Market gardeners and smallholders with compact tractors need to turn sod and hard, stony ground into a seedbed in one pass. They need a tractor-mounted reverse tine rotary tiller: its tines turn against the direction of travel. It must till out past the tractor's wheels, bury clods and leave the surface level. One person hitches it, sets its depth with hand tools and parks it. It works in wet soil among stones and is stored outdoors.

The maker is a farm-machinery shop that builds 400 a year. It has no press dies for large sheet work, and its boring head does not reach through a deep workpiece.

| Need | Target or limit |
|---|---|
| Tilled width | 1,300 mm or more |
| Distance between cuts at 2 km/h | 60 mm or less |
| Deepest working setting | 120 mm or more |
| Working depths to choose from | 3 or more |
| Tractor drive | 540 rpm, clockwise seen from behind the tractor, up to 40 hp; ISO 500 type 1, 1-3/8 inch, six splines |
| Hitch | ISO 730 category 1: 22 mm lower pins, shoulders 683 mm apart; 19 mm top pin, 460 mm above them |
| Life of the drive at an average of 25 hp | 1,000 h or more |
| Upward ground load on one end of the machine | 4,500 N |
| Overall width, for farm gates | 1,850 mm or less |
| Mass without driveline | 370 kg or less |
| Rotating input | covered above and on both sides, with room for the driveline's 152 mm slip clutch |
| Parking | stands alone, tines off the ground |

# The design

**What the soil asks of the rotor**

Forty horsepower at 540 rpm is 29.8 kW / 56.5 rad/s = 527 N·m at the input. At 2 km/h the machine moves 556 mm each second. With three blades in each cutting path, a rotor at about 210 rpm cuts every 53 mm. With two it would cut every 79 mm, which is too coarse. So each flange carries six tines, three left-hand and three right-hand in turn.

Seven flanges at 205 mm pitch, with blades reaching 105 mm either side of each flange's middle, till 6 × 205 + 210 = 1,440 mm. Neighbouring paths overlap by 5 mm. That makes 42 tines.

The reduction is 19/13 in a bevel pair and 28/16 in spur gears, 2.56 in all. The rotor turns at 211 rpm with 1,348 N·m. The tips sweep a 222 mm radius at 4.9 m/s. If one tine meets a stone and takes the whole torque, it feels 1,348 / 0.222 = 6.1 kN.

**Getting the power to the end of the rotor**

A drive in the middle of the rotor would be symmetrical, but a case like mine, 79 mm deep, would leave a strip untilled. I drive the left end instead. A top gearbox turns the power sideways, a cross shaft runs inside a tube to the left, and a case of spur gears takes it down.

The cross shaft lies 341 mm from the rotor axis. Two gears alone would need pitch radii of 124 and 217 mm, and the lower one would be nearly as large as the tine sweep. An idler solves this: 16, 34 and 28 teeth at module 6. It also keeps the rotor turning the same way as the cross shaft, so the bevel pair decides the direction. With a clockwise input, the pinion must mesh ahead of the cross shaft; behind it, the tines would turn with the travel.

The cross shaft is 56 mm bar of 42CrMo4. Its weakest sections are the 32.9 mm necks beside the gears. At the overhung top gear, the tooth force of 17 kN acts 24.5 mm out and gives 120 MPa of bending, with 111 MPa of shear from 770 N·m. The necks therefore have 3 mm radii and the shaft is induction-hardened.

The rotor is an 88.9 × 6 mm tube. With 6.1 kN at mid-span, its ends slope by FL²/16EI = 11 minutes of arc, before the frame flexes. A plain ball bearing accepts about 10, so both ends run in spherical roller bearings 21310, which align themselves. At a steady 40 hp the left one carries an estimated 17.5 kN from its gear alone. A self-aligning ball bearing 1310 fits the same seats, but its static rating is only 14 kN; the 21310 is rated above 100. The stubs have bevelled collars of the tube's own diameter, so the weld goes through the whole wall and the plug inside backs it.

**A frame that can be jigged**

The frame is a 4 mm folded deck under two 50 × 50 × 6 mm square tubes, between two end angles. An 8 mm deck would add 27 kg and use up much of the slack in mass. Two 20 mm flat rails on the beams carry the hitch pins. The 8 mm mast arms lean in from the rails to a 52 mm gap for the top link, and braces run back to the rails' rear ends.

The top gearbox is held in three places: by the cross tube, by a stay tube to the right end of the frame, and by a slotted bracket behind. Welded lengths vary, so a shim from 1 to 7 mm closes the gap at the stay. The gearbox sits 55 mm left of centre.

**Depth against the gear case**

Skids set the depth. Each pivots on one M12 bolt, and an arc-shaped strap with a row of holes takes another. A screw jack would adjust more finely, but its thread would stand in the soil. The holes give 100, 72, 45 and 18 mm, and a fifth puts the skids below the tines for parking.

The case reaches 110 mm below the rotor axis, which leaves 112 mm of sweep under it, and the left skid must pass beneath. At the deepest setting the skid clears the case by less than 2 mm, which casting tolerance can use up, so the new skids need more room. Tines 20 mm longer would touch the deck, which they now pass by 20 mm. More depth needs a lower rotor and a longer gear train. To make up the missing 20 mm, the rotor must sit 20 mm lower and its tines sweep 20 mm further. The gear train, case, end plate, skids, tailgate and parking leg have to be worked out to suit, and the mass rises.

**Soil, stones and people**

A 3 mm tailgate swings 60° on a rod under the rear of the deck. Its weight returns it, and a chain limits its fall or holds it higher. A rubber flap in front catches only the higher stones: its edge hangs 250 mm above the soil at the deepest setting, so a longer guard has to be worked out. A folded hood covers the input shaft and the driveline's clutch. Its skirts reach 80 mm below the shaft: at 60 mm the lowest 16 mm of a 152 mm clutch would show, and a bare clutch can catch a sleeve. An opening of 64 × 64 mm in the right skirt gives access to the clutch's lock. A 2 mm plate covers it, held by nuts on two welded studs; with the rear nut off and the front one slackened, it swings up and forward. A leg on the right end plate swings forward for parking, with its foot 410 mm ahead of the rotor axis.

**Making 400 a year**

- Sheet and plate parts are laser-cut and folded, with inside radii of 1.5 times the thickness (3 times for the tines), so they need no special dies. Beams, angles and plain tubes are sawn.
- Frame, rotor and cross tube are welded in jigs. Bearing seats on the rotor and cross tube are finished after welding and straightening.
- The gear case is sand-cast ductile iron; the top housing and hubs are grey iron. The case and the top housing have draft. The housing's two pinion bores are cut in two set-ups, because the boring head cannot reach through.
- Gears are 16MnCr5, case-hardened. The spur gears are hobbed and the bevel teeth milled, with run-out for the cutters.
- Tines are 42CrMo4, bent soft and then hardened.
- Bearings, seals, circlips, plugs, breathers, chain, clips and standard fasteners are bought.

**Order of assembly**

Weld and paint the frame and rotor. Bolt on the tines, lift the rotor in from below and fit the right hub. Build the top gearbox with its cross tube on the bench, lower it in, then fit shim, bracket screws and guard. Bolt on the side case with the left hub, then gears and cover. Flap, mast, skids, tailgate and stand follow, then oil and grease.

**Check against the brief**

- Tilled width: met, 1,440 mm against 1,300, which covers wheels up to 720 mm from the centre.
- Distance between cuts: met, 53 mm against 60.
- Deepest setting: **missed**, 100 mm against 120.
- Choice of depths: met, four against three, set by one person with two spanners.
- Tractor drive: spline, speed and direction met. A steady 40 hp: not shown. The rotor's left bearing carries 17.5 kN from its gear against a static rating above 100, but the tooth stresses of the bevel and spur gears have to be worked out, and the top gear's pitting cured, as below.
- Hitch: met, with 22 mm lower pins, shoulders 683 mm apart and a 19.5 mm top hole. The top pin stands 460 mm above the lower pins; at 422 mm the force in the top link would be 9 % higher.
- Drive life: to be tested. The pinion's front bearing carries 10.9 kN against a rating of about 27 kN, which gives some 470 h at 40 hp, nearer 400 with the separating force. At 25 hp that becomes about 1,600 h. The idler's bearing is estimated to last about as long.
- Ground load: held by estimate at the skid's middle, **missed** at its outer edge. The depth strap, beside a hole, reaches about 290 MPa against a yield of 355 with the load at the skid's middle. At the skid's outer edge it would yield, so the strap must be thicker.
- Overall width: met, 1,682 mm against 1,850, from the right skid to the cover screws.
- Mass: estimated at about 331 kg; to be weighed.
- Input cover: met. The hood clears a 152 mm clutch by 19 mm, and the heads of the cover's studs clear it by 15. The skirts reach 4 mm below the clutch, and level with it at their clipped front corners; the deck lies 10 mm lower still. A 178 mm clutch would come within 2 mm of the deck, so I rule it out.
- Parking: skids and foot reach 6 mm below the tine sweep; stability to be worked out from the centre of mass, then tested. On soil the foot can sink that far and needs a wider sole.
- Buried clods, level surface, work in wet and stony soil: not shown; they need a field trial.

One weak spot remains in the drive. The top gear is overhung, so its teeth bear on one end and will pit. That stays open: before release the teeth need a lead correction, or the shaft an outer bearing, and the life test must then show 1,000 h at an average of 25 hp.

The model that follows still lacks the lower rotor that the 120 mm setting needs, and the thicker depth straps. These hold up its release, because the brief's targets hang on them.

design.py (build123d, millimetres) builds the pieces and their assembly, and ends with product, the parts list, where each made piece names the folder of its shop programs. Its other words: bodies: what moves as one, the first standing still; joins: how the copies of a body hold; joints: a tree, each at 0 in the pose drawn; after: joints that move first; holds_by: the pair that keeps a setting, or hand, or load; stops: copies that meet at the end of a range; couples: gears, screws, belts and cables; order: each copy with the way it comes from, and how far; show: about six seconds of the product at work; stands: false if it is held, hung or bolted down; mounted: what a wall, door or bench holds; comes_out: pulls right out; slack: loose by nature, but captive; slings: cloth or cord fast to two bodies; bends: pressed aside as the other moves; digs: goes into the ground; yearly: how many are made in a year; spec: the ratings, loads, sizes and flows of such a product. Part 1 of 3:

FILE: design.py
"""Reverse tine rotary tiller, 60 inch, for a category 1 hitch and a 540 rpm power take-off.

x runs to the machine's left, y to its rear. Pairs (y, h) are places in the side view,
from the top front corner of the frame.
"""
from math import acos, atan, atan2, cos, degrees, dist, hypot, pi, radians, sin, sqrt, tan

from build123d import *


def polar(radius, angle, about=(0, 0)):
    return about[0] + radius * cos(radians(angle)), about[1] + radius * sin(radians(angle))


def heading(a, b):
    return degrees(atan2(b[1] - a[1], b[0] - a[0]))


def ring(circle, count, start=0, about=(0, 0)):
    return [polar(circle / 2, start + k * 360 / count, about) for k in range(count)]


SIDES = (1, -1)  # left, right
PITCH = {6: 1, 8: 1.25, 10: 1.5, 12: 1.75, 22: 2.5}
CLEAR = {6: 6.6, 8: 9, 10: 11, 12: 13, 16: 17, 22: 22.5}
PLATE = 10
BEND = 1.5  # inside radius over thickness
K_FACTOR = 0.43

# Frame
WIDTH, LENGTH = 1524, 566
ANGLE_W, ANGLE_H, ANGLE_T = 50, 75, 6
END = WIDTH / 2
INSIDE = END - ANGLE_T
BEAM, BEAM_WALL, BEAM_R, BEAM_INSET = 50, 6, 9, 4
BEAM_H = -ANGLE_T - BEAM / 2
FRONT_BEAM, REAR_BEAM = (BEAM_INSET + BEAM / 2, BEAM_H), (LENGTH - BEAM_INSET - BEAM / 2, BEAM_H)
VENT = 5  # in closed tubes
DECK_T, DECK_RISE, DECK_CREASE = 4, 45, 165
DECK_LOW = -ANGLE_T - BEAM - DECK_T / 2
DECK_HALF = [(BEAM_INSET + BEAM_R, DECK_LOW), (DECK_CREASE - DECK_RISE, DECK_LOW), (DECK_CREASE, DECK_LOW + DECK_RISE)]
DECK_PATH = DECK_HALF + [(LENGTH - y, h) for y, h in DECK_HALF[::-1]]
FLAP_L, FLAP_H, FLAP_T, FLAP_TOP = 1504, 118, 5, -10
STRIP_H, STRIP_T, STRIP_SLOT, STRIP_WASHER = 32, 3, (15, 7), (12, 6.4, 1.6)
FLAP_SCREWS, FLAP_PITCH = 8, 205
FLAP_X = [(k - (FLAP_SCREWS - 1) / 2) * FLAP_PITCH for k in range(FLAP_SCREWS)]
FLAP_SCREW_H = FLAP_TOP - STRIP_H / 2

# Gears: (teeth, profile shift)
MODULE, BEVEL_MODULE, BACKLASH, FACE = 6, 7, 0.3, 36
PINION, BEVEL = (13, 0.2), (19, -0.2)
TOP_GEAR, IDLER, ROTOR_GEAR = (16, 0.2), (34, 0.2), (28, 0.2)
SPLINE_MODULE, SPLINE_ANGLE, SPLINE_PLAY = 1.5, 25, 0.15
CROSS_SPLINE, ROTOR_SPLINE = (24, 0.2), (30, 0.2)
HOB_RUNOUT, NECK_R = 14, 3
NECK_L, NECK_RELIEF = HOB_RUNOUT + NECK_R, NECK_R + 0.5  # the gears' bores are chamfered to clear the radius
GEAR_LINE = 81  # the side case leans back
ROTOR = (278, -257)
IDLER_AT = polar(MODULE * ((ROTOR_GEAR[0] + IDLER[0]) / 2 + ROTOR_GEAR[1] + IDLER[1]), GEAR_LINE, ROTOR)
CROSS = polar(MODULE * ((IDLER[0] + TOP_GEAR[0]) / 2 + IDLER[1] + TOP_GEAR[1]), GEAR_LINE, IDLER_AT)

# Bearings and seals (bore, outside, width), circlips (groove, groove width, thickness, ring width, lug)
BEARING_SIZES = B6207, B6307, B6308, B3210, B21310 = (35, 72, 17), (35, 80, 21), (40, 90, 23), (50, 90, 30.2), (50, 110, 27)
INPUT_SEAL, CROSS_SEAL, HUB_SEAL = (35, 72, 8), (55, 75, 8), (65, 85, 10)
LEAD_IN = (4, 5)  # less in diameter, length: takes a seal's lip onto its land, and leaves the bearing its full shoulder
CLIP_40, CLIP_72, CLIP_90 = (37.5, 1.85, 1.75, 4.4, 6), (75, 2.65, 2.5, 6.4, 7.8), (93.5, 3.15, 3, 7.6, 8.6)
JOURNAL = {size: size[0] + 0.02 for size in BEARING_SIZES}  # ground, tight in the inner rings that turn
BORE = {size: size[1] - 0.02 for size in BEARING_SIZES}  # tight round an outer ring; a sliding ring has the plain size
FLOAT = 2  # one bearing of rotor and cross shaft slides, to take up the length of the weldments
RELIEF = 1.5  # beside the ring that a shoulder must not touch

# Hitch, ISO 730 category 1: 22 mm lower pins, shoulders 683 apart, hole for a 19 mm top pin, 460 above them
SPAN, PIN_D, TOP_PIN_HOLE = 683, 22, 19.5
PIN_L, PIN_COLLAR, PIN_SHANK, PIN_THREAD, LINCH_HOLE, LINCH_AT = 72, (38, 5), 56, 32, 12, 52
RAIL_T, RAIL_H, RAIL_Y = 20, 50, (-73, 582)
RAIL_X = SPAN / 2 - PIN_COLLAR[1] - RAIL_T  # inner face
RAIL_MID = RAIL_H / 2 - ANGLE_T
LINK_PIN, FOOT_BOLT, BRACE_BOLT = (-48, RAIL_MID), (176, RAIL_MID), (555, 22)
MAST_T, MAST_GAP, MAST_H = 8, 52, (-4, 52, 355, 512)
MAST_REAR = (208, 190, 80, 42)
TOP_PIN, SPACER_BOLT, MAST_BOLT = (-43, 479), (-43, 423), (24, 479)
MAST_PATH = list(zip([RAIL_X - MAST_T / 2] * 2 + [(MAST_GAP + MAST_T) / 2] * 2, MAST_H))
BRACE_W, BRACE_NOSE, BRACE_CRANKS = 50, 22, (99, 52)  # the noses leave room for a top link eye 66 across
BRACE_L = dist(MAST_BOLT, BRACE_BOLT)
BRACE_PATH = list(zip((-BRACE_NOSE, BRACE_CRANKS[0], BRACE_L - BRACE_CRANKS[1], BRACE_L + BRACE_W / 2),
                      [(MAST_GAP - PLATE) / 2] * 2 + [RAIL_X - PLATE / 2] * 2))
SLEEVE = (25, 4)  # tube for spacers and hinge

# Top gearbox, about the crossing of its shafts
BOX_X = 55
BOX, BOX_ROOM, BOX_R, BOX_END_R, ROOM_R = (150, 216, 162), (120, 180, 146), 22, 10, 10
BOX_SIDE, BOX_FRONT, BOX_REAR = 87, 124, 114  # machined faces
SIDE_BOSS, SIDE_BORE, FRONT_BOSS, REAR_BOSS, REAR_BORE, STAY_BOSS = 176, 140, 110, 146, 106, 120
SIDE_BOLTS, CAP_BOLTS, STAY_BOLTS, GUARD_BOLTS = ring(158, 8, 22.5), ring(126, 4, 45), ring(96, 4, 45), ring(92, 4, 45)
BOX_BREATHER, BOX_LEVEL, BOX_DRAIN = (0, 45), (75, 8), (66, -61)  # the oil stands up to the shafts
PORT, PORT_PITCH = 16, 1.5
SMALL_TAP, END_TAP = 13, 20  # depths of thread
DRAFT, CAST_R = 1.5, 3
FLANGE_T, SPIGOT_PLAY = 12, 0.06
GASKET_T = 0.5  # chosen at assembly: the flange's sets the backlash, the cap's the end float of the pinion
PINION_SEAT, PINION_TOE, PINION_BACK, PINION_BODY = BOX_ROOM[1] / 2, 41, 77, 44
REAR_SEAT = BOX_REAR - B6307[2] - 1
PTO_TIP, PTO_L, PTO_D, PTO_RIB, PTO_CORE, PTO_GROOVE = 215, 76, 34.8, 8.6, 25, (29.4, 38, 14)  # ISO 500 type 1, 1-3/8 inch, 6 splines
PTO_CUTTER, CENTRE_HOLE = 8, 5
BEVEL_TOE, BEVEL_RECESS, BEVEL_BACK, BEVEL_HUB = 27, (58, 32), 60, (56, 70)
CROSS_TUBE, CROSS_TUBE_END, CROSS_BAR, SHAFT_TIP = (76.1, 5), 75, 56, 6.5
WELD_FIT = 0.1  # between the tube's turned ends and their sockets
BOSS_D, BOSS_L, SOCKET_L, SHAFT_WAY, CLIP_LIP = 96, 42, 12, 60, 7
TUBE_START, TUBE_END = BOX_X + BOX_SIDE + GASKET_T, END - GASKET_T
CAP_Y = CROSS[0] + BOX_REAR + GASKET_T + FLANGE_T
BRACKET_W, BRACKET_T, BRACKET_SLOT, BRACKET_WASHER = 122, 6, 17, (20, 10.5, 2)
BRACKET_PATH = [(REAR_BEAM[0] + 10, BRACKET_T / 2 - ANGLE_T), (CAP_Y + BRACKET_T / 2, BRACKET_T / 2 - ANGLE_T), (CAP_Y + BRACKET_T / 2, 55)]
STAY_TUBE, STAY_T, STAY_X, STAY_BASE, STAY_HEAD = (63.5, 4), 8, -707, (-170, 60), 37
STAY_PATH = [(-INSIDE, STAY_T / 2), (STAY_X - STAY_T / 2, STAY_T / 2), (STAY_X - STAY_T / 2, CROSS[1] + STAY_HEAD)]
STAY_SHIM = 4  # chosen from 1 to 7 at assembly, under 4 with M10x25 screws; with the bracket's slots it takes up the lengths of the weldments
STAY_FACE = BOX_X - BOX_SIDE - STAY_SHIM
STAY_L = STAY_FACE - PLATE - STAY_X

# Guard over the input shaft and the driveline's 152 mm slip clutch, behind the mast
GUARD_R, GUARD_SKIRT, GUARD_L, GUARD_CUT, GUARD_T, GUARD_PLATE = 96, 80, 145, 4, 2, 3
DOOR_AT, DOOR_WAY, DOOR = (76, -58), (64, 64, 8), (84, 110, 8)  # middle, opening and cover on the blank's right skirt, beside the clutch's lock
DOOR_STUDS = [(DOOR_AT[0], DOOR_AT[1] + side * 45) for side in SIDES]

# Side case; depths count outward from its back face
CASE = [(*ROTOR, 108), (*IDLER_AT, 127), (*CROSS, 86), (*IDLER_AT, 127)]
CASE_DEPTH, CASE_WALL, COVER_T = 73, 12, 4
COVER_GASKET_T, COVER_GAP = 2, 1.7  # free and squeezed
COVER_SCREW_COUNT = 12
SPIGOT_L, GEAR_AT = 10, 19
CASE_FLANGE, CASE_BORE, CASE_BOLTS = 146, 104, ring(124, 6)
EAR_BOLTS = [(111, -31), (145, -56), (460, -30), (495, -40)]
CASE_PORTS = [(CASE[2], 14), (CASE[1], -9), (CASE[0], -60)]  # breather, level plug and drain plug in the rear wall
PORT_AT = 40
IDLER_SEAT, IDLER_BOSS, IDLER_RIM = 21, 62, (18, 58)
WASHER_D, WASHER_T, NIP = 60, 6, 0.5

# Rotor hubs; depths count outward from the outer face of the flange
HUB_FLANGE, HUB_SPIGOT, HUB_NOSE, HUB_L, HUB_BOLTS = 184, 136, 100, 94, ring(162, 6)
HUB_SEAT, HUB_LIP, HUB_MOUTH = -20, (71, -47, -53), 84
HUB_X = {1: END - GASKET_T, -1: -END - PLATE - FLANGE_T}
STUB_X, STUB_SEAT = {**HUB_X, 1: END}, {1: HUB_SEAT - GASKET_T + FLOAT, -1: HUB_SEAT}
STUB_SEAT_END = {side: seat + B21310[2] for side, seat in STUB_SEAT.items()}
HUB_CAP, HUB_CAP_WALL, HUB_CAP_SCREWS, NIPPLE_AT = (104, 28), 6, ring(123, 4, 45), 14

# Rotor
ROTOR_TUBE, ROTOR_L = (88.9, 6), 1310  # precision tube, drawn over a mandrel and true to 0.25 inside and out
STUB_D, STUB_PLUG, STUB_IN = 80, 76.5, 60  # the welding jig holds both stubs in line by their seats
WELD_ROOT, WELD_GROOVE, STUB_COLLAR = 79, 6, 8  # a bevelled collar, as thick as the tube, for a butt weld through the whole wall
FLANGES, FLANGE_PITCH, FLANGE_D, FLANGE_BORE, TINES, TINE_BOLTS = 7, 205, 216, 89.3, 6, 164
FLANGE_X = [(k - (FLANGES - 1) / 2) * FLANGE_PITCH for k in range(FLANGES)]
TINE_T, TINE_BEND, TINE_REACH, BLADE_L = 8, 24, 216, 100  # as long as the deck allows: the tips sweep R222 and pass it by 20
ROTOR_VENT = (ROTOR_L + FLANGE_PITCH) / 2
BLADE_EDGES = (-4, 52)  # the cutting edge stands ahead of the radius, so that the blade's back runs clear in reverse
TINE_HOLES, TINE_HEEL, TINE_PHASE = (15, 45), 18, 187
EDGE_LAND, EDGE_ANGLE, BEVEL_L = 1, 30, BLADE_L - TINE_BEND - TINE_T
TINE_PATH = [(0, TINE_T / 2), (BLADE_L - TINE_T / 2, TINE_T / 2), (BLADE_L - TINE_T / 2, TINE_REACH)]
TOP = -min(polar(BLADE_EDGES[1], a - 90, polar(TINE_REACH, a, ROTOR))[1] for a in range(TINE_PHASE, 360, 360 // TINES))  # the frame above the lowest tine

# Skids
SKID_W, SKID_PATH, SKID_NOSE = 65, [(20, -302), (182, -380), (436, -402), (540, -373)], (30, 17)
SKID_PIVOT, LUG_W = (113, -250), 50
SKID_X = {1: END - PLATE, -1: -END - PLATE}  # inner edge
STRAP_R, STRAP_W, STRAP_AT, STRAP_STEP, STRAP_HOLES = 327, 40, -2, 5, (-1, 0, 1, 2, 3)  # 100, 72, 45 and 18 deep, and the parking hole
STRAP_BOLT = polar(STRAP_R, STRAP_AT, SKID_PIVOT)

# Parking stand, folded back along the outside of the right end plate; it swings forward over the top
STAND_PIVOT, STAND_DROP, STAND_LEAN, STAND_W, STAND_T, STAND_FOOT = (45, -100), 385, 25, 40, 8, (40, 50)
STAND_SWING, STAND_REACH = 243, STAND_DROP * tan(radians(STAND_LEAN))
STAND_PATH = [(0, STAND_T / 2), (STAND_FOOT[0], STAND_T / 2), (STAND_FOOT[0], STAND_DROP + STAND_W / 2)]
LOCK_R, LOCK_AT, LOCK_LOBE = 55, -25, 16
STAND_LOCK = polar(LOCK_R, LOCK_AT, STAND_PIVOT)

# Tailgate
HINGE, ROD_D, ROD_HOLE, ROD_END, ROD_BEND, ROD_LEG = (503, -90), 16, 16.5, 788, 24, 40
GATE_W, GATE_T, GATE_PLAY, GATE_CREASE = 1494, 3, 1.5, (572, -130)
GATE_PATH = [polar(SLEEVE[0] / 2, heading(HINGE, GATE_CREASE), HINGE), GATE_CREASE, (706, -334), (690, -358), (655, -372)]
CHEEK_FRONT = [(522, -169), polar(30, heading(HINGE, GATE_CREASE), HINGE)]
CLIP_WIRE, CLIP_HOLE, ROD_WASHER = 3.2, 3.7, (30, 17, 3)
ROD_FACES = {1: END + CASE_WALL, -1: -END - PLATE}
CLIP_X = [x + side * (ROD_WASHER[2] + 2) for side, x in ROD_FACES.items()]  # the washers are chosen to suit the welded frame
CHAIN_WIRE, CHAIN_PITCH, CHAIN_W, CHAIN_LINKS = 6, 42, 24, 7  # the upper pin takes another link to hold the gate higher
CHAIN_PLAY, CHAIN_WASHER, JAM_NUT = 1, (30, 10.5, 2.5), (16, 5)
CLEVIS_PIN, CLEVIS_PIN_HEAD, CLEVIS_PIN_HOLE, PIN_CLIP_WIRE = (10, 26), (18, 4), (3.2, 21.5), 2.5  # ISO 2341 B
CHAIN_L, CHAIN_LUG = CHAIN_LINKS * CHAIN_PITCH - 10, (30, 25)
CHAIN_TOP = (REAR_BEAM[0] + BEAM / 2 + CHAIN_LUG[1], BEAM_H)
GATE_SLOPE = heading(*GATE_PATH[1:3])

LOW, HIGH = (Align.CENTER, Align.CENTER, Align.MIN), (Align.CENTER, Align.CENTER, Align.MAX)


# Features that several pieces share

def rounded(*circles):
    """The outline round circles (x, y, r) that are listed anticlockwise."""
    pairs = list(zip(circles, circles[1:] + circles[:1]))
    normals = [heading(a, b) - degrees(acos((a[2] - b[2]) / dist(a[:2], b[:2]))) for a, b in pairs]
    with BuildSketch() as outline:
        with BuildLine():
            for (a, b), before, after in zip(pairs, normals[-1:] + normals, normals):
                CenterArc(a[:2], a[2], before, (after - before) % 360)
                Line(polar(a[2], after, a), polar(b[2], after, b))
        make_face()
    return outline.sketch


def holes(places, d):
    with Locations(*places):
        Circle(d / 2, mode=Mode.SUBTRACT)


def tapped(places, d, depth):
    with Locations(*places):
        Cylinder(d / 2, depth, align=HIGH, mode=Mode.SUBTRACT)
        Cylinder((d - PITCH[d]) / 2, depth + 2 * PITCH[d], align=HIGH, mode=Mode.SUBTRACT)


def chamfered(profile):
    """Points (d, z) of a turned profile; a third number chamfers that corner."""
    points = []
    for k, (d, z, *size) in enumerate(profile):
        for other in (profile[k - 1], profile[(k + 1) % len(profile)]) if size else ():
            r, along = polar(size[0], heading((d / 2, z), (other[0] / 2, other[1])), (d / 2, z))
            points.append((2 * r, along))
        points += [] if size else [(d, z)]
    return points


def turned(profile):
    with BuildPart() as piece:
        with BuildSketch(Plane.XZ):
            with BuildLine():
                Polyline(*[(d / 2, z) for d, z in chamfered(profile)], close=True)
            make_face()
        revolve(axis=Axis.Z)
    return piece.part


def tube(size, length):
    with BuildPart() as piece:
        with BuildSketch():
            Circle(size[0] / 2)
            Circle(size[0] / 2 - size[1], mode=Mode.SUBTRACT)
        extrude(amount=length)
    return piece.part


def disc(d, bore, t, places=(), hole=0):
    with BuildPart() as piece:
        with BuildSketch():
            Circle(d / 2)
            Circle(bore / 2, mode=Mode.SUBTRACT)
            if places:
                holes(places, hole)
        extrude(amount=t)
    return piece.part


def unfold(path, t, r=0):
    """The bends (start, end, angle) and the length of the blank of a sheet whose middle follows path."""
    r, bends, run = r or BEND * t, [], 0
    for a, b, c in zip(path, path[1:], path[2:]):
        angle = (heading(b, c) - heading(a, b) + 180) % 360 - 180
        setback = (r + t / 2) * tan(radians(abs(angle) / 2))
        start = run + dist(a, b) - setback
        bends.append((start, start + radians(abs(angle)) * (r + K_FACTOR * t), angle))
        run = bends[-1][1] - setback
    return bends, run + dist(*path[-2:])


def fold(blank, path, t, r=0):
    """A blank that starts at x = 0, folded to path; its first panel stays on the XY plane."""
    r, (bends, length) = r or BEND * t, unfold(path, t, r)
    place, done = Location(), 0
    with BuildPart() as sheet:
        for start, end, angle in bends + [(length, length, 0)]:
            with BuildSketch(Plane(place)) as panel:
                add(blank)
                with Locations(((done + start) / 2, 0)):
                    Rectangle(start - done, 2 * WIDTH, mode=Mode.INTERSECT)
            extrude(amount=t)
            if angle:
                centre = t + r if angle > 0 else -r
                section = Face.extrude(panel.sketch_local.edges().sort_by(Axis.X)[-1], (0, 0, t))
                revolve(place * section, Axis((start, 0, centre), (0, -angle, 0)).located(place), abs(angle))
                place, done = place * Pos(start, 0, centre) * Rot(Y=-angle) * Pos(-end, 0, -centre), end
    return sheet.part


def strip(length, width):
    return Rectangle(length, width, align=(Align.MIN, Align.CENTER))


def tip_d(gear, module=MODULE):
    return module * (gear[0] + 2 + 2 * gear[1])


def root_d(gear, module=MODULE):
    return tip_d(gear, module) - 4.5 * module


def flank(gear, module, play, pressure=20, nose=0.2):
    """Points from root to tip on one side of the tooth gap on +X, as a rack with a round nose generates it."""
    pitch, root, rho, a = module * gear[0] / 2, (1.25 - gear[1]) * module, nose * module, radians(pressure)
    half = pi * module / 4 + play / 2 - (1.25 * module - rho) * tan(a) - rho / cos(a)
    rack = [(root - rho + rho * sin(g), half + rho * cos(g), g) for g in (radians(90), radians(60), radians(40), radians(28), a)]
    rack += [(rack[4][0] - k * 0.42 * module, rack[4][1] + k * 0.42 * module * tan(a), a) for k in range(1, 6)]
    return [polar(hypot(pitch - deep, deep / tan(g)), degrees(atan2(deep / tan(g), pitch - deep) - (deep / tan(g) - wide) / pitch))
            for deep, wide, g in rack]


def tooth_gap(points):
    other = [(x, -y) for x, y in points]
    with BuildSketch() as gap:
        with BuildLine():
            Spline(*points)
            Spline(*other)
            Line(points[0], other[0])
            Line(points[-1], other[-1])
        make_face()
    return gap.sketch


def gaps(gear, module=MODULE, play=BACKLASH / 2, pressure=20, nose=0.2):
    gap = tooth_gap(flank(gear, module, play, pressure, nose))
    return [Rot(Z=k * 360 / gear[0]) * gap.face() for k in range(gear[0])]


def spline_gaps(spline, play=SPLINE_PLAY):
    return gaps(spline, SPLINE_MODULE, play, SPLINE_ANGLE, 0.3)


def spline_minor(spline):
    return root_d(spline, SPLINE_MODULE) + 1.15


def spline_flanks(spline):
    """The flanks of a splined bore in anticlockwise order, each as points on the involute."""
    side = flank(spline, SPLINE_MODULE, 0, SPLINE_ANGLE, 0.3)[4:]
    return [[polar(hypot(*p), k * 360 / spline[0] + way * heading((0, 0), p)) for p in side[::way]] for k in range(spline[0]) for way in (-1, 1)]


def spline_bore(spline):
    flanks = spline_flanks(spline)
    with BuildSketch() as bore:
        with BuildLine():
            for this, following in zip(flanks, flanks[1:] + flanks[:1]):
                ThreePointArc(this[0], this[3], this[-1])
                Line(this[-1], following[0])
        make_face()
    return bore.sketch


def cut(shapes, start, end):
    extrude([Pos(Z=start) * face for face in shapes], amount=end - start, dir=(0, 0, 1), mode=Mode.SUBTRACT)


def neck(spline, seat, way):
    """The run-out for the hob between a bearing's seat and the spline that lies toward way, rounded against fatigue."""
    with BuildPart() as groove:
        with BuildSketch(Plane.XZ):
            with Locations((root_d(spline, SPLINE_MODULE) / 2, seat + way * NECK_L / 2)):
                RectangleRounded(4 * NECK_R, NECK_L, NECK_R, align=(Align.MIN, Align.CENTER))
        revolve(axis=Axis.Z)
    return groove.part


def cone_angle(gear, mate):
    return atan(gear[0] / mate[0])


def heel(gear, mate, height):
    """(d, z) on the back cone of a bevel gear, height above its pitch circle; the apex is the origin."""
    cone = cone_angle(gear, mate)
    return BEVEL_MODULE * gear[0] + 2 * height * cos(cone), BEVEL_MODULE * mate[0] / 2 - height * sin(cone)


def bevel_rim(gear, mate, toe):
    """Toe tip, heel tip and foot of the back cone."""
    tip = heel(gear, mate, (1 + gear[1]) * BEVEL_MODULE)
    return [(tip[0] * toe / tip[1], toe), tip, heel(gear, mate, (gear[1] - 1.75) * BEVEL_MODULE)]


def bevel_gap(gear, mate):
    """The tooth gap on +X at the heel: that of the spur gear which the back cone unrolls to."""
    cone = cone_angle(gear, mate)
    unrolled = (gear[0] / cos(cone), gear[1])
    d, z = heel(gear, mate, -BEVEL_MODULE * unrolled[0] / 2)
    return Plane((d / 2, 0, z), (cos(cone), 0, -sin(cone)), (sin(cone), 0, cos(cone))) * tooth_gap(flank(unrolled, BEVEL_MODULE, BACKLASH / 2, nose=0.47)).face()

def bevel_teeth(gear, mate, toe):
    """Cuts straight gaps that taper toward the apex."""
    gap = bevel_gap(gear, mate)
    small = (toe - 1) / gap.bounding_box().max.Z
    cutter = Solid.make_loft([gap.outer_wire().transform_geometry(Matrix([[f, 0, 0, 0], [0, f, 0, 0], [0, 0, f, 0]])) for f in (small, 1.05)], True)
    with PolarLocations(0, gear[0]):
        add(cutter, mode=Mode.SUBTRACT)


# Frame

def beam():
    with BuildPart() as piece:
        with BuildSketch(Plane.YZ):
            RectangleRounded(BEAM, BEAM, BEAM_R)
            RectangleRounded(BEAM - 2 * BEAM_WALL, BEAM - 2 * BEAM_WALL, BEAM_R - BEAM_WALL, mode=Mode.SUBTRACT)
        extrude(amount=INSIDE, both=True)
    return piece.part

def make_front_beam():
    with BuildPart() as piece:
        add(beam())
        with BuildSketch(Plane.XZ.offset(BEAM / 2)):
            with Locations(*[(x, FLAP_SCREW_H - BEAM_H) for x in FLAP_X]):
                Circle(6 / 2)
        extrude(amount=-BEAM_WALL, mode=Mode.SUBTRACT)
    return piece.part


def make_rear_beam():
    with BuildPart() as piece:
        add(beam())
        with Locations(Plane.XZ.offset(-BEAM / 2)):
            Hole(VENT / 2, BEAM_WALL)
    return piece.part


def make_right_angle():
    with BuildPart() as piece:
        with BuildSketch():
            Rectangle(ANGLE_W, ANGLE_T, align=Align.MIN)
            Rectangle(ANGLE_T, ANGLE_H, align=Align.MIN)
        extrude(amount=LENGTH)
    return piece.part


def make_left_angle():
    with BuildPart() as piece:
        add(make_right_angle())
        with BuildSketch(Plane.YZ):
            with Locations(*[(-h, LENGTH - y) for y, h in EAR_BOLTS]):
                Circle(CLEAR[12] / 2)
        extrude(amount=ANGLE_T, mode=Mode.SUBTRACT)
    return piece.part


def blank_deck():
    with BuildSketch() as blank:
        strip(unfold(DECK_PATH, DECK_T)[1], 2 * INSIDE)
    return blank.sketch


def make_deck():
    return fold(blank_deck(), DECK_PATH, DECK_T)


def make_end_plate():
    """Carries the idle hub, the skid, the stand and the hinge rod on the right."""
    with BuildPart() as piece:
        with BuildSketch():
            add(rounded((45, -18, 10), (100, -264, 8), (*ROTOR, 102), (*STRAP_BOLT, 24), (*HINGE, 28), (522, -18, 10)))
            add(rounded((*STAND_PIVOT, STAND_W / 2), (*STAND_LOCK, 2 * LOCK_LOBE)))
            holes([ROTOR], HUB_SPIGOT + 0.5)
            holes([(ROTOR[0] + y, ROTOR[1] + h) for y, h in HUB_BOLTS], 10)
            holes([SKID_PIVOT, STRAP_BOLT, STAND_PIVOT], CLEAR[12])
            holes([STAND_LOCK], CLEAR[10])
            holes([HINGE], ROD_HOLE)
        extrude(amount=PLATE)
    return piece.part


def make_hitch_rail():
    with BuildPart() as piece:
        with BuildSketch():
            with Locations((RAIL_Y[0], RAIL_MID)):
                strip(RAIL_Y[1] - RAIL_Y[0], RAIL_H)
            holes([CROSS], CROSS_TUBE[0] + 5)  # saddle under the tube
            holes([LINK_PIN], CLEAR[PIN_D])
            holes([FOOT_BOLT, BRACE_BOLT], CLEAR[16])
        extrude(amount=RAIL_T)
    return piece.part


def blank_stay_plate():
    ((_, base, _),), length = unfold(STAY_PATH, STAY_T)
    axis = (length - STAY_HEAD, 0)
    front, rear = ([(0, y), (base, y), polar(STAY_HEAD, heading(axis, (base, y)) + way * degrees(acos(STAY_HEAD / dist(axis, (base, y)))), axis)]
                   for y, way in zip(STAY_BASE, SIDES))
    with BuildSketch() as blank:
        with BuildLine():
            Polyline(*rear[::-1], *front)
            ThreePointArc(front[-1], (length, 0), rear[-1])
        make_face()
    return blank.sketch


def make_stay_plate():
    return fold(blank_stay_plate(), STAY_PATH, STAY_T)


def make_stay_tube():
    return tube(STAY_TUBE, STAY_L)


def make_stay_flange():
    return disc(STAY_BOSS + 4, 20, PLATE, STAY_BOLTS, CLEAR[10])


def make_stay_shim():
    return disc(STAY_BOSS, 70, STAY_SHIM, STAY_BOLTS, CLEAR[10])


def blank_gearbox_bracket():
    length = unfold(BRACKET_PATH, BRACKET_T)[1]
    with BuildSketch() as blank:
        strip(length, BRACKET_W)
        fillet(blank.vertices(), 8)
        with Locations(*[(length - BRACKET_PATH[-1][1] + CROSS[1] + h, x) for x, h in CAP_BOLTS if h < 0]):
            SlotOverall(BRACKET_SLOT, CLEAR[10], rotation=90, mode=Mode.SUBTRACT)
    return blank.sketch


def make_gearbox_bracket():
    return fold(blank_gearbox_bracket(), BRACKET_PATH, BRACKET_T)


def make_front_flap():
    with BuildPart() as piece:
        with BuildSketch():
            Rectangle(FLAP_L, FLAP_H, align=(Align.CENTER, Align.MAX))
            holes([(x, -STRIP_H / 2) for x in FLAP_X], STRIP_SLOT[1])
        extrude(amount=FLAP_T)
    return piece.part


def make_clamp_strip():
    with BuildPart() as piece:
        with BuildSketch():
            Rectangle(FLAP_L, STRIP_H)
            with Locations(*[(x, 0) for x in FLAP_X]):
                SlotOverall(*STRIP_SLOT, rotation=90, mode=Mode.SUBTRACT)
        extrude(amount=STRIP_T)
    return piece.part


# Hitch

def mast_holes(side):
    """Places on the blank: the two of the foot, then the three of the head."""
    length = unfold(MAST_PATH, MAST_T)[1]
    return ([(h - MAST_H[0], side * y) for y, h in (LINK_PIN, FOOT_BOLT)]
            + [(length - MAST_H[-1] + h, side * y) for y, h in (TOP_PIN, SPACER_BOLT, MAST_BOLT)])


def blank_mast_arm(side):
    (low, high), length = unfold(MAST_PATH, MAST_T)
    rear = zip((0, *low[:2], *high[:2], length), [MAST_REAR[k] for k in (0, 1, 1, 2, 2, 3)])
    with BuildSketch() as blank:
        with BuildLine():
            Polyline(*[(x, side * y) for x, y in [(0, RAIL_Y[0]), *rear, (length, RAIL_Y[0])][::-side]], close=True)
        make_face()
        for place, d in zip(mast_holes(side), (CLEAR[PIN_D], CLEAR[16], TOP_PIN_HOLE, CLEAR[16], CLEAR[16])):
            holes([place], d)
    return blank.sketch


def make_left_mast_arm():
    return fold(blank_mast_arm(1), MAST_PATH, MAST_T)


def make_right_mast_arm():
    return fold(blank_mast_arm(-1), MAST_PATH, MAST_T)


def blank_mast_brace():
    length = unfold(BRACE_PATH, PLATE)[1]
    with BuildSketch() as blank:
        strip(length, BRACE_W)
        fillet(blank.vertices().group_by(Axis.X)[-1], 20)
        holes([(BRACE_NOSE, 0), (length - BRACE_W / 2, 0)], CLEAR[16])
    return blank.sketch


def make_mast_brace():
    return fold(blank_mast_brace(), BRACE_PATH, PLATE)


def make_mast_spacer():
    return tube(SLEEVE, MAST_GAP)


def make_brace_spacer():
    return tube(SLEEVE, MAST_GAP - 2 * PLATE)


LINK_PIN_PROFILE = [(0, -PIN_SHANK), (PIN_D, -PIN_SHANK, 2), (PIN_D, 0), (PIN_COLLAR[0], 0, 0.5), (*PIN_COLLAR, 1), (PIN_D, PIN_COLLAR[1]),
                    (PIN_D, PIN_COLLAR[1] + PIN_L, 2), (0, PIN_COLLAR[1] + PIN_L)]


def make_link_pin():
    with BuildPart() as piece:
        add(turned(LINK_PIN_PROFILE))
        with Locations(Pos(Z=PIN_COLLAR[1] + LINCH_AT) * Rot(X=90)):
            Hole(LINCH_HOLE / 2)
    return piece.part


# Top gearbox

BOX_FACES = {"side": Plane((BOX_SIDE, 0, 0), (0, 1, 0), (1, 0, 0)), "stay": Plane((-BOX_SIDE, 0, 0), (0, 1, 0), (-1, 0, 0)),
             "front": Plane((0, -BOX_FRONT, 0), (1, 0, 0), (0, -1, 0)), "rear": Plane((0, BOX_REAR, 0), (1, 0, 0), (0, 1, 0))}
BOX_BOSSES = {"side": SIDE_BOSS, "stay": STAY_BOSS, "front": FRONT_BOSS, "rear": REAR_BOSS}
BOX_BORES = {"side": (SIDE_BORE, 36), "front": (BORE[B6207], 38), "rear": (REAR_BORE, 28)}
BOX_TAPS = {"side": (SIDE_BOLTS, 8, 15), "stay": (STAY_BOLTS, 10, 19), "front": (GUARD_BOLTS, 8, 15), "rear": (CAP_BOLTS, 10, 17)}  # places, thread, depth
BOX_CLIP = PINION_SEAT + B6207[2]
SLOPE = tan(radians(DRAFT))
BOX_PLUGS = [Plane((SLOPE * abs(z) - BOX[0] / 2, y, z), (0, 1, 0), (-1, 0, SLOPE * z / abs(z))) for y, z in (BOX_LEVEL, BOX_DRAIN)]


def drafted_box(size, long_r, end_r):
    with BuildPart() as box:
        with BuildSketch():
            Rectangle(*size[:2])
        extrude(amount=size[2] / 2, taper=DRAFT)
        fillet(box.edges().group_by(Axis.Z)[-1].filter_by(Axis.Y), long_r)
        fillet([e for e in box.edges() if e.center().Z > 1 and abs(e.center().Y) > size[1] / 3], end_r)
        mirror(about=Plane.XY)
    return box.part


def housing_body():
    with BuildPart() as body:
        add(drafted_box(BOX, BOX_R, BOX_END_R))
        for name, d in BOX_BOSSES.items():
            with Locations(BOX_FACES[name]):
                Cylinder(d / 2, 30, align=HIGH)
        with Locations(BOX_PLUGS[1]):
            Cylinder(PORT + 2, 16, align=HIGH)
    return body.part


def housing_room():
    with BuildPart() as room:
        add(drafted_box(BOX_ROOM, ROOM_R + 2, ROOM_R))
    return room.part


def make_gearbox_housing():
    with BuildPart() as piece:
        add(housing_body())
        add(housing_room(), mode=Mode.SUBTRACT)
        for name, (d, depth) in BOX_BORES.items():
            with Locations(BOX_FACES[name]):
                Hole(d / 2, depth)
        with Locations(BOX_FACES["front"].offset(BOX_CLIP - BOX_FRONT)):
            Cylinder(CLIP_72[0] / 2, CLIP_72[1], align=LOW, mode=Mode.SUBTRACT)
        for name, (places, d, depth) in BOX_TAPS.items():
            tapped([BOX_FACES[name].location * Pos(p) for p in places], d, depth)
        with Locations((*BOX_BREATHER, BOX[2] / 2)):
            Hole(PORT / 2, 15)
        with Locations(*BOX_PLUGS):
            Hole(PORT / 2, 24)
    return piece.part


CAP_SEAT = REAR_SEAT - BOX_REAR - GASKET_T
END_CAP_PROFILE = [(0, FLANGE_T), (0, 1.5), (66, 1.5), (66, CAP_SEAT + B6307[2] + 0.2), (B6307[1], CAP_SEAT + B6307[2] + 0.2), (B6307[1], CAP_SEAT, 1),
                   (REAR_BORE - SPIGOT_PLAY, CAP_SEAT, 1), (REAR_BORE - SPIGOT_PLAY, 0), (REAR_BOSS, 0, 0.5), (REAR_BOSS, FLANGE_T, 1)]


def make_end_cap():
    with BuildPart() as piece:
        add(turned(END_CAP_PROFILE))
        with Locations(*CAP_BOLTS):
            Hole(CLEAR[10] / 2)
    return piece.part


def make_cap_gasket():
    return disc(REAR_BOSS, REAR_BORE + 1, GASKET_T, CAP_BOLTS, CLEAR[10])


def make_flange_gasket():
    return disc(SIDE_BOSS, SIDE_BORE + 1, GASKET_T, SIDE_BOLTS, CLEAR[8])


def make_tube_gasket():
    return disc(CASE_FLANGE, CASE_BORE + 1, GASKET_T, CASE_BOLTS, CLEAR[10])


def make_hub_gasket():
    return disc(HUB_FLANGE, HUB_SPIGOT + 1, GASKET_T, HUB_BOLTS, CLEAR[10])


def guard_path(r):
    """Half an octagon on two skirts, about the input shaft."""
    corner = r * tan(radians(22.5))
    return [(-r, -GUARD_SKIRT), (-r, corner), (-corner, r), (corner, r), (r, corner), (r, -GUARD_SKIRT)]


GUARD_PATH = guard_path(GUARD_R)


def make_guard_plate():
    with BuildPart() as piece:
        with BuildSketch():
            Polygon(*guard_path(GUARD_R + GUARD_T / 2)[::-1], align=None)
            holes([(0, 0)], INPUT_SEAL[1] + 2)
            holes(GUARD_BOLTS, CLEAR[8])
        extrude(amount=GUARD_PLATE)
    return piece.part


def blank_guard_hood():
    length = unfold(GUARD_PATH, GUARD_T)[1]
    with BuildSketch() as blank:
        Rectangle(length, GUARD_L, align=(Align.MIN, Align.MAX))
        chamfer(blank.vertices().group_by(Axis.Y)[0], GUARD_CUT)
        with Locations(DOOR_AT):
            RectangleRounded(*DOOR_WAY, mode=Mode.SUBTRACT)
        holes(DOOR_STUDS, CLEAR[6])
    return blank.sketch


def make_guard_hood():
    return fold(blank_guard_hood(), GUARD_PATH, GUARD_T)


def make_guard_door():
    """Drawn where it lies on the hood's blank."""
    with BuildPart() as piece:
        with BuildSketch():
            with Locations(DOOR_AT):
                RectangleRounded(*DOOR)
            holes(DOOR_STUDS, CLEAR[6])
        extrude(amount=GUARD_T)
    return piece.part


PTO_GROOVE_AT = PTO_TIP - PTO_GROOVE[1]
PINION_RIM = bevel_rim(PINION, BEVEL, PINION_TOE)
PINION_PROFILE = [(0, -REAR_SEAT - B6307[2]), (JOURNAL[B6307], -REAR_SEAT - B6307[2], 1.5), (JOURNAL[B6307], -REAR_SEAT), (PINION_BODY, -REAR_SEAT, 0.3),
                  (PINION_BODY, PINION_TOE), *PINION_RIM, (PINION_BODY, PINION_BACK), (PINION_BODY, PINION_SEAT, 0.5), (JOURNAL[B6207], PINION_SEAT),
                  (JOURNAL[B6207], PTO_TIP - PTO_L - 9), (PTO_D, PTO_TIP - PTO_L - 8), (PTO_D, PTO_TIP, 2.5), (0, PTO_TIP)]


def make_pinion_shaft():
    """The pinion meshes ahead of the cross shaft, which turns the rotor against the travel. The slip clutch comes with the driveline"""
    with BuildPart() as piece:
        add(turned(PINION_PROFILE))
        bevel_teeth(PINION, BEVEL, PINION_TOE)
        with Locations((0, 0, PTO_TIP), Pos(Z=PINION_PROFILE[0][1]) * Rot(X=180)):
            Cone(0, CENTRE_HOLE * tan(radians(30)), CENTRE_HOLE, align=HIGH, mode=Mode.SUBTRACT)
        with Locations((0, 0, PTO_GROOVE_AT)):
            Torus((PTO_GROOVE[0] + PTO_GROOVE[2]) / 2, PTO_GROOVE[2] / 2, mode=Mode.SUBTRACT)
        for k in range(6):
            with BuildSketch(Plane.YZ.rotated((0, 0, 60 * k)).offset(PTO_CORE / 2)):
                with Locations(*[(side * (PTO_RIB + PTO_CUTTER) / 2, PTO_TIP) for side in SIDES]):
                    SlotCenterToCenter(2 * PTO_L, PTO_CUTTER, rotation=90)
            extrude(amount=PTO_D / 2, mode=Mode.SUBTRACT)
    return piece.part


BEVEL_RIM = bevel_rim(BEVEL, PINION, BEVEL_TOE)
BEVEL_PROFILE = [(spline_minor(CROSS_SPLINE), BEVEL_RECESS[1]), BEVEL_RECESS, (BEVEL_RECESS[0], BEVEL_TOE), *BEVEL_RIM, (BEVEL_RIM[2][0], BEVEL_BACK, 1),
                 (BEVEL_HUB[0], BEVEL_BACK), (*BEVEL_HUB, 1), (spline_minor(CROSS_SPLINE), BEVEL_HUB[1], NECK_RELIEF)]


def make_bevel_gear():
    with BuildPart() as piece:
        add(turned(BEVEL_PROFILE))
        bevel_teeth(BEVEL, PINION, BEVEL_TOE)
        cut(spline_bore(CROSS_SPLINE).faces(), BEVEL_TOE, BEVEL_HUB[1])
    return piece.part


def tube_flange_profile(d, spigot, start, mouth, seal=0):
    """mouth is the bearing's seat, from the spigot's end to the shoulder; the tube enters a socket at the other end."""
    seat, socket = mouth[-1][1], CROSS_TUBE_END + WELD_FIT
    way = [(SHAFT_WAY, seat + SEAL_AT + seal[2]), (seal[1], seat + SEAL_AT + seal[2]), (seal[1], seat + RELIEF, 1)] if seal else [(SHAFT_WAY, seat + RELIEF)]
    return [(mouth[-1][0], start, 1), (spigot - SPIGOT_PLAY, start, 1), (spigot - SPIGOT_PLAY, 0), (d, 0, 0.5), (d, FLANGE_T, 2), (BOSS_D, FLANGE_T),
            (BOSS_D, BOSS_L, 4), (socket, BOSS_L, 0.5), (socket, BOSS_L - SOCKET_L), (SHAFT_WAY, BOSS_L - SOCKET_L), *way, (80, seat + RELIEF), (80, seat), *mouth[::-1]]


INNER_SEAT, OUTER_SEAT, SEAL_AT = BOX_X + BEVEL_HUB[1], TUBE_END + SPIGOT_L, LEAD_IN[1] + 1
FLANGE_CLIP = (INNER_SEAT - TUBE_START - CLIP_90[1], INNER_SEAT - TUBE_START)
INNER_MOUTH = [(BORE[B6308], FLANGE_CLIP[0]), *[(CLIP_90[0], z) for z in FLANGE_CLIP], (BORE[B6308], FLANGE_CLIP[1]), (BORE[B6308], FLANGE_CLIP[1] + B6308[2])]
INNER_FLANGE_PROFILE = tube_flange_profile(SIDE_BOSS, SIDE_BORE, FLANGE_CLIP[1] - CLIP_LIP, INNER_MOUTH, CROSS_SEAL)
OUTER_MOUTH = [(B6308[1], B6308[2] - SPIGOT_L + FLOAT)]
OUTER_FLANGE_PROFILE = tube_flange_profile(CASE_FLANGE, CASE_BORE, -SPIGOT_L, OUTER_MOUTH)
CROSS_TUBE_L = TUBE_END - TUBE_START - 2 * (BOSS_L - SOCKET_L)
TUBE_NOSE = [(CROSS_TUBE[0], SOCKET_L + 1), (CROSS_TUBE_END, SOCKET_L + 1), (CROSS_TUBE_END, 0, 0.5), (CROSS_TUBE[0] - 2 * CROSS_TUBE[1], 0)]
CROSS_TUBE_PROFILE = TUBE_NOSE + [(d, CROSS_TUBE_L - z, *chamfer) for d, z, *chamfer in TUBE_NOSE[::-1]]


def make_inner_flange():
    with BuildPart() as piece:
        add(turned(INNER_FLANGE_PROFILE))
        with Locations(*SIDE_BOLTS):
            Hole(CLEAR[8] / 2)
    return piece.part


def make_outer_flange():
    with BuildPart() as piece:
        add(turned(OUTER_FLANGE_PROFILE))
        with Locations(*CASE_BOLTS):
            Hole(CLEAR[10] / 2)
    return piece.part


def make_cross_tube():
    return turned(CROSS_TUBE_PROFILE)


def shaft_end(clip, seat, way):
    """One end of the cross shaft, from the axis in to the bearing's shoulder; way points outward."""
    tip, end, groove = tip_d(CROSS_SPLINE, SPLINE_MODULE), clip + way * SHAFT_TIP, clip + way * CLIP_40[1]
    return [(0, end), (tip, end, 1), (tip, groove), (CLIP_40[0], groove), (CLIP_40[0], clip), (tip, clip), (tip, seat),
            (JOURNAL[B6308], seat - way), (JOURNAL[B6308], seat - way * B6308[2])]


def lead_in(seal, shoulder, way):
    """From a bearing's shoulder onto the seal's land, which lies toward way."""
    return [(seal[0] - LEAD_IN[0], shoulder), (seal[0], shoulder + way * LEAD_IN[1])]

CROSS_CLIPS = (BOX_X + BEVEL_RECESS[1], END + GEAR_AT + FACE)
SEAL_LAND = INNER_SEAT + B6308[2] + 20
CROSS_PROFILE = [*shaft_end(CROSS_CLIPS[0], INNER_SEAT, -1), *lead_in(CROSS_SEAL, INNER_SEAT + B6308[2], 1), (CROSS_SEAL[0], SEAL_LAND), (CROSS_BAR, SEAL_LAND + 1),
                 (CROSS_BAR, OUTER_SEAT - B6308[2], 2), *shaft_end(CROSS_CLIPS[1], OUTER_SEAT, 1)[::-1]]
CROSS_SPLINES = [(CROSS_CLIPS[0] - SHAFT_TIP, INNER_SEAT - HOB_RUNOUT), (OUTER_SEAT + HOB_RUNOUT, CROSS_CLIPS[1] + SHAFT_TIP)]

def make_cross_shaft():
    with BuildPart() as piece:
        add(turned(CROSS_PROFILE))
        add([neck(CROSS_SPLINE, INNER_SEAT, -1), neck(CROSS_SPLINE, OUTER_SEAT, 1)], mode=Mode.SUBTRACT)
        for span in CROSS_SPLINES:
            cut(spline_gaps(CROSS_SPLINE), *span)
    return piece.part


# Side gearbox

def case_outline(inset=0):
    return rounded(*[(y, h, r - inset) for y, h, r in CASE])


RIM_LINE = case_outline(CASE_WALL / 2).wire()
RIM_FOOT = RIM_LINE.param_at_point(polar(CASE_WALL / 2 - CASE[0][2], GEAR_LINE, ROTOR))
COVER_SCREWS = [tuple(RIM_LINE @ ((RIM_FOOT + k / COVER_SCREW_COUNT) % 1))[:2] for k in range(COVER_SCREW_COUNT)]
CASE_EARS = [[(88, -49, 5), (215, -80, 5), (215, -8, 5), (92, -8, 5)], [(400, -70, 5), (*HINGE, 20), (516, -22, 6), (400, -14, 5)],
             [(92, -266, 5), (200, -285, 5), (200, -231, 5), (92, -234, 5)], [(350, -290, 5), (*STRAP_BOLT, 22), (350, -230, 5)]]
CASE_PORT_PLANES = [Plane((*polar(r, angle, (y, h)), PORT_AT), (0, 0, 1), (*polar(1, angle), 0)) for (y, h, r), angle in CASE_PORTS]


def case_casting(stock=0):
    """stock is left on the back, the rim and the idler's boss."""
    with BuildPart() as casting:
        extrude(Pos(Z=-stock) * case_outline(-SLOPE * (CASE_DEPTH + stock)), CASE_DEPTH + 2 * stock, taper=DRAFT)
        for ear in CASE_EARS:
            extrude(Pos(Z=-stock) * rounded(*[(y, h, r + SLOPE * stock) for y, h, r in ear]), CASE_WALL + stock, taper=DRAFT)
        extrude(Pos(Z=CASE_DEPTH + stock) * case_outline(CASE_WALL - SLOPE * stock), CASE_WALL - CASE_DEPTH - stock, taper=DRAFT, mode=Mode.SUBTRACT)
        with Locations((*IDLER_AT, CASE_WALL)):
            Cone(IDLER_BOSS / 2, IDLER_BOSS / 2 - SLOPE * (IDLER_END + stock - CASE_WALL), IDLER_END + stock - CASE_WALL, align=LOW)
        floor = casting.faces().filter_by(Axis.Z).filter_by_position(Axis.Z, CASE_WALL - 1, CASE_WALL + 1).sort_by(SortBy.AREA)[-1]
        fillet(floor.edges(), CAST_R)
    return casting.part


IDLER_END = IDLER_SEAT + B3210[2] - NIP


def make_gear_case():
    with BuildPart() as piece:
        add(case_casting())
        with BuildSketch(Plane.XY.offset(IDLER_SEAT)):
            with Locations(IDLER_AT):
                Circle(IDLER_BOSS)
                Circle(B3210[0] / 2, mode=Mode.SUBTRACT)
        extrude(amount=B3210[2], mode=Mode.SUBTRACT)
        for places, d in (([ROTOR], HUB_SPIGOT), ([CROSS], CASE_BORE), (CASE_TAPS, 10), ([*EAR_BOLTS, SKID_PIVOT, STRAP_BOLT], CLEAR[12]), ([HINGE], ROD_HOLE)):
            with Locations(*places):
                Hole(d / 2, CASE_WALL)
        tapped([(*p, CASE_DEPTH) for p in COVER_SCREWS], 6, SMALL_TAP)
        tapped([(*IDLER_AT, IDLER_END)], 12, END_TAP)
        with Locations(*CASE_PORT_PLANES):
            Hole(PORT / 2, CASE_WALL + 4)
    return piece.part


CASE_TAPS = [(y + dy, h + dh) for (y, h), bolts in ((ROTOR, HUB_BOLTS), (CROSS, CASE_BOLTS)) for dy, dh in bolts]


def make_case_cover():
    with BuildPart() as piece:
        with BuildSketch():
            add(case_outline())
            holes(COVER_SCREWS, CLEAR[6])
        extrude(amount=COVER_T)
    return piece.part


def make_cover_gasket():
    with BuildPart() as piece:
        with BuildSketch():
            add(case_outline())
            add(case_outline(CASE_WALL + 1), mode=Mode.SUBTRACT)
            holes(COVER_SCREWS, CLEAR[6])
        extrude(amount=COVER_GASKET_T)
    return piece.part


def spur_profile(gear, spline, hub, start):
    """The hub reaches back to the bearing and serves as its spacer."""
    bore = spline_minor(spline)
    return [(bore, start, NECK_RELIEF), (hub, start, 1), (hub, GEAR_AT), (tip_d(gear), GEAR_AT, 1), (tip_d(gear), GEAR_AT + FACE, 1), (bore, GEAR_AT + FACE)]


TOP_GEAR_PROFILE = spur_profile(TOP_GEAR, CROSS_SPLINE, 56, OUTER_SEAT - END)
ROTOR_GEAR_PROFILE = spur_profile(ROTOR_GEAR, ROTOR_SPLINE, 66, STUB_SEAT_END[1])
IDLER_CLIP = IDLER_SEAT + B3210[2]
IDLER_PROFILE = [(80, IDLER_RIM[0]), (tip_d(IDLER), IDLER_RIM[0], 1), (tip_d(IDLER), IDLER_RIM[1], 1), (BORE[B3210], IDLER_RIM[1], 1),
                 (BORE[B3210], IDLER_CLIP + CLIP_90[1]), (CLIP_90[0], IDLER_CLIP + CLIP_90[1]), (CLIP_90[0], IDLER_CLIP), (BORE[B3210], IDLER_CLIP),
                 (BORE[B3210], IDLER_SEAT), (80, IDLER_SEAT)]


def spur_gear(profile, gear, spline=None):
    with BuildPart() as piece:
        add(turned(profile))
        cut(gaps(gear), *IDLER_RIM)
        if spline:
            cut(spline_bore(spline).faces(), 0, IDLER_RIM[1])
    return piece.part


def make_top_gear():
    return spur_gear(TOP_GEAR_PROFILE, TOP_GEAR, CROSS_SPLINE)


def make_idler_gear():
    return spur_gear(IDLER_PROFILE, IDLER)


def make_rotor_gear():
    return spur_gear(ROTOR_GEAR_PROFILE, ROTOR_GEAR, ROTOR_SPLINE)


def make_end_washer():
    """Clamps a bearing or gear that stands NIP proud of its shaft; the screw is tightened to 50 N m."""
    return disc(WASHER_D, CLEAR[12], WASHER_T)


# Rotor and its hubs

HUB_NECK = -FLANGE_T - PLATE - 1
HUB_OUTSIDE = [(HUB_SPIGOT - SPIGOT_PLAY, SPIGOT_L, 1), (HUB_SPIGOT - SPIGOT_PLAY, 0), (HUB_FLANGE, 0, 0.5), (HUB_FLANGE, -FLANGE_T, 1), (HUB_SPIGOT, -FLANGE_T),
               (HUB_SPIGOT, HUB_NECK), (HUB_NOSE, -56), (HUB_NOSE, -HUB_L, 1)]
HUB_INSIDE = [(HUB_MOUTH, -HUB_L, 1), (HUB_MOUTH, HUB_LIP[2]), (HUB_LIP[0], HUB_LIP[2]), HUB_LIP[:2], (HUB_SEAL[1], HUB_LIP[1]), (HUB_SEAL[1], HUB_SEAT - RELIEF, 1),
              (98, HUB_SEAT - RELIEF), (98, HUB_SEAT), (B21310[1], HUB_SEAT), (B21310[1], SPIGOT_L, 1)]


def make_rotor_hub():
    with BuildPart() as piece:
        add(turned(HUB_OUTSIDE + HUB_INSIDE))
        with Locations(*HUB_BOLTS):
            Hole(CLEAR[10] / 2)
        tapped([(*p, SPIGOT_L) for p in HUB_CAP_SCREWS], 6, SMALL_TAP)
    return piece.part


HUB_CAP_STEP = STUB_SEAT_END[-1] + 0.2 - SPIGOT_L
HUB_CAP_PROFILE = [(0, HUB_CAP[1]), (0, HUB_CAP[1] - HUB_CAP_WALL), (70, HUB_CAP[1] - HUB_CAP_WALL), (88, 12), (88, 0), (98, -1), (98, HUB_CAP_STEP),
                   (B21310[1] - 0.2, HUB_CAP_STEP, 0.5), (B21310[1] - 0.2, 0), (HUB_SPIGOT, 0, 0.5), (HUB_SPIGOT, HUB_CAP_WALL, 1), (HUB_CAP[0], HUB_CAP_WALL), (*HUB_CAP, 8)]
NIPPLE_PLANE = Plane((0, -HUB_CAP[0] / 2, NIPPLE_AT), (1, 0, 0), (0, -1, 0))


def make_hub_cap():
    with BuildPart() as piece:
        add(turned(HUB_CAP_PROFILE))
        with Locations(*HUB_CAP_SCREWS):
            Hole(CLEAR[6] / 2)
        with Locations(NIPPLE_PLANE):
            Hole(6 / 2, 16)
    return piece.part


def make_rotor_tube():
    with BuildPart() as piece:
        add(tube(ROTOR_TUBE, ROTOR_L))
        with Locations(Plane.YZ.offset(ROTOR_TUBE[0] / 2) * Pos(0, ROTOR_VENT)):
            Hole(VENT / 2, 2 * ROTOR_TUBE[1])
    return piece.part


def make_rotor_flange():
    return disc(FLANGE_D, FLANGE_BORE, PLATE, ring(TINE_BOLTS, 2 * TINES, TINE_HOLES[0]), CLEAR[12])


def stub_profile(side, end):
    """The shoulder behind the plug meets the tube's end; the plug backs the weld."""
    shoulder = ROTOR_L / 2 - abs(STUB_X[side])
    return [(0, shoulder - STUB_IN), (STUB_PLUG, shoulder - STUB_IN, 2), (STUB_PLUG, shoulder), (WELD_ROOT, shoulder),
            (ROTOR_TUBE[0], shoulder + WELD_GROOVE), (ROTOR_TUBE[0], shoulder + STUB_COLLAR, 0.5), (STUB_D, shoulder + STUB_COLLAR), (STUB_D, STUB_LAND, 1),
            (HUB_SEAL[0], STUB_LAND), *lead_in(HUB_SEAL, STUB_SEAT[side], -1)[::-1],
            (JOURNAL[B21310], STUB_SEAT[side]), (JOURNAL[B21310], STUB_SEAT_END[side] - NIP, 0.5), *end, (0, end[-1][1] if end else STUB_SEAT_END[side] - NIP)]


STUB_LAND, STUB_NECK = HUB_LIP[2] - 4, STUB_SEAT_END[1] - NIP
STUB_SPLINE, STUB_TIP = (STUB_NECK + HOB_RUNOUT, GEAR_AT + FACE - NIP), tip_d(ROTOR_SPLINE, SPLINE_MODULE)
DRIVE_STUB_PROFILE = stub_profile(1, [(STUB_TIP, STUB_NECK + 2), (STUB_TIP, STUB_SPLINE[1], 1)])
IDLE_STUB_PROFILE = stub_profile(-1, [])


def make_drive_stub():
    with BuildPart() as piece:
        add(turned(DRIVE_STUB_PROFILE))
        add(neck(ROTOR_SPLINE, STUB_NECK, 1), mode=Mode.SUBTRACT)
        cut(spline_gaps(ROTOR_SPLINE), *STUB_SPLINE)
        tapped([(0, 0, STUB_SPLINE[1])], 12, END_TAP)
    return piece.part


def make_idle_stub():
    with BuildPart() as piece:
        add(turned(IDLE_STUB_PROFILE))
        tapped([(0, 0, STUB_SEAT_END[-1] - NIP)], 12, END_TAP)
    return piece.part
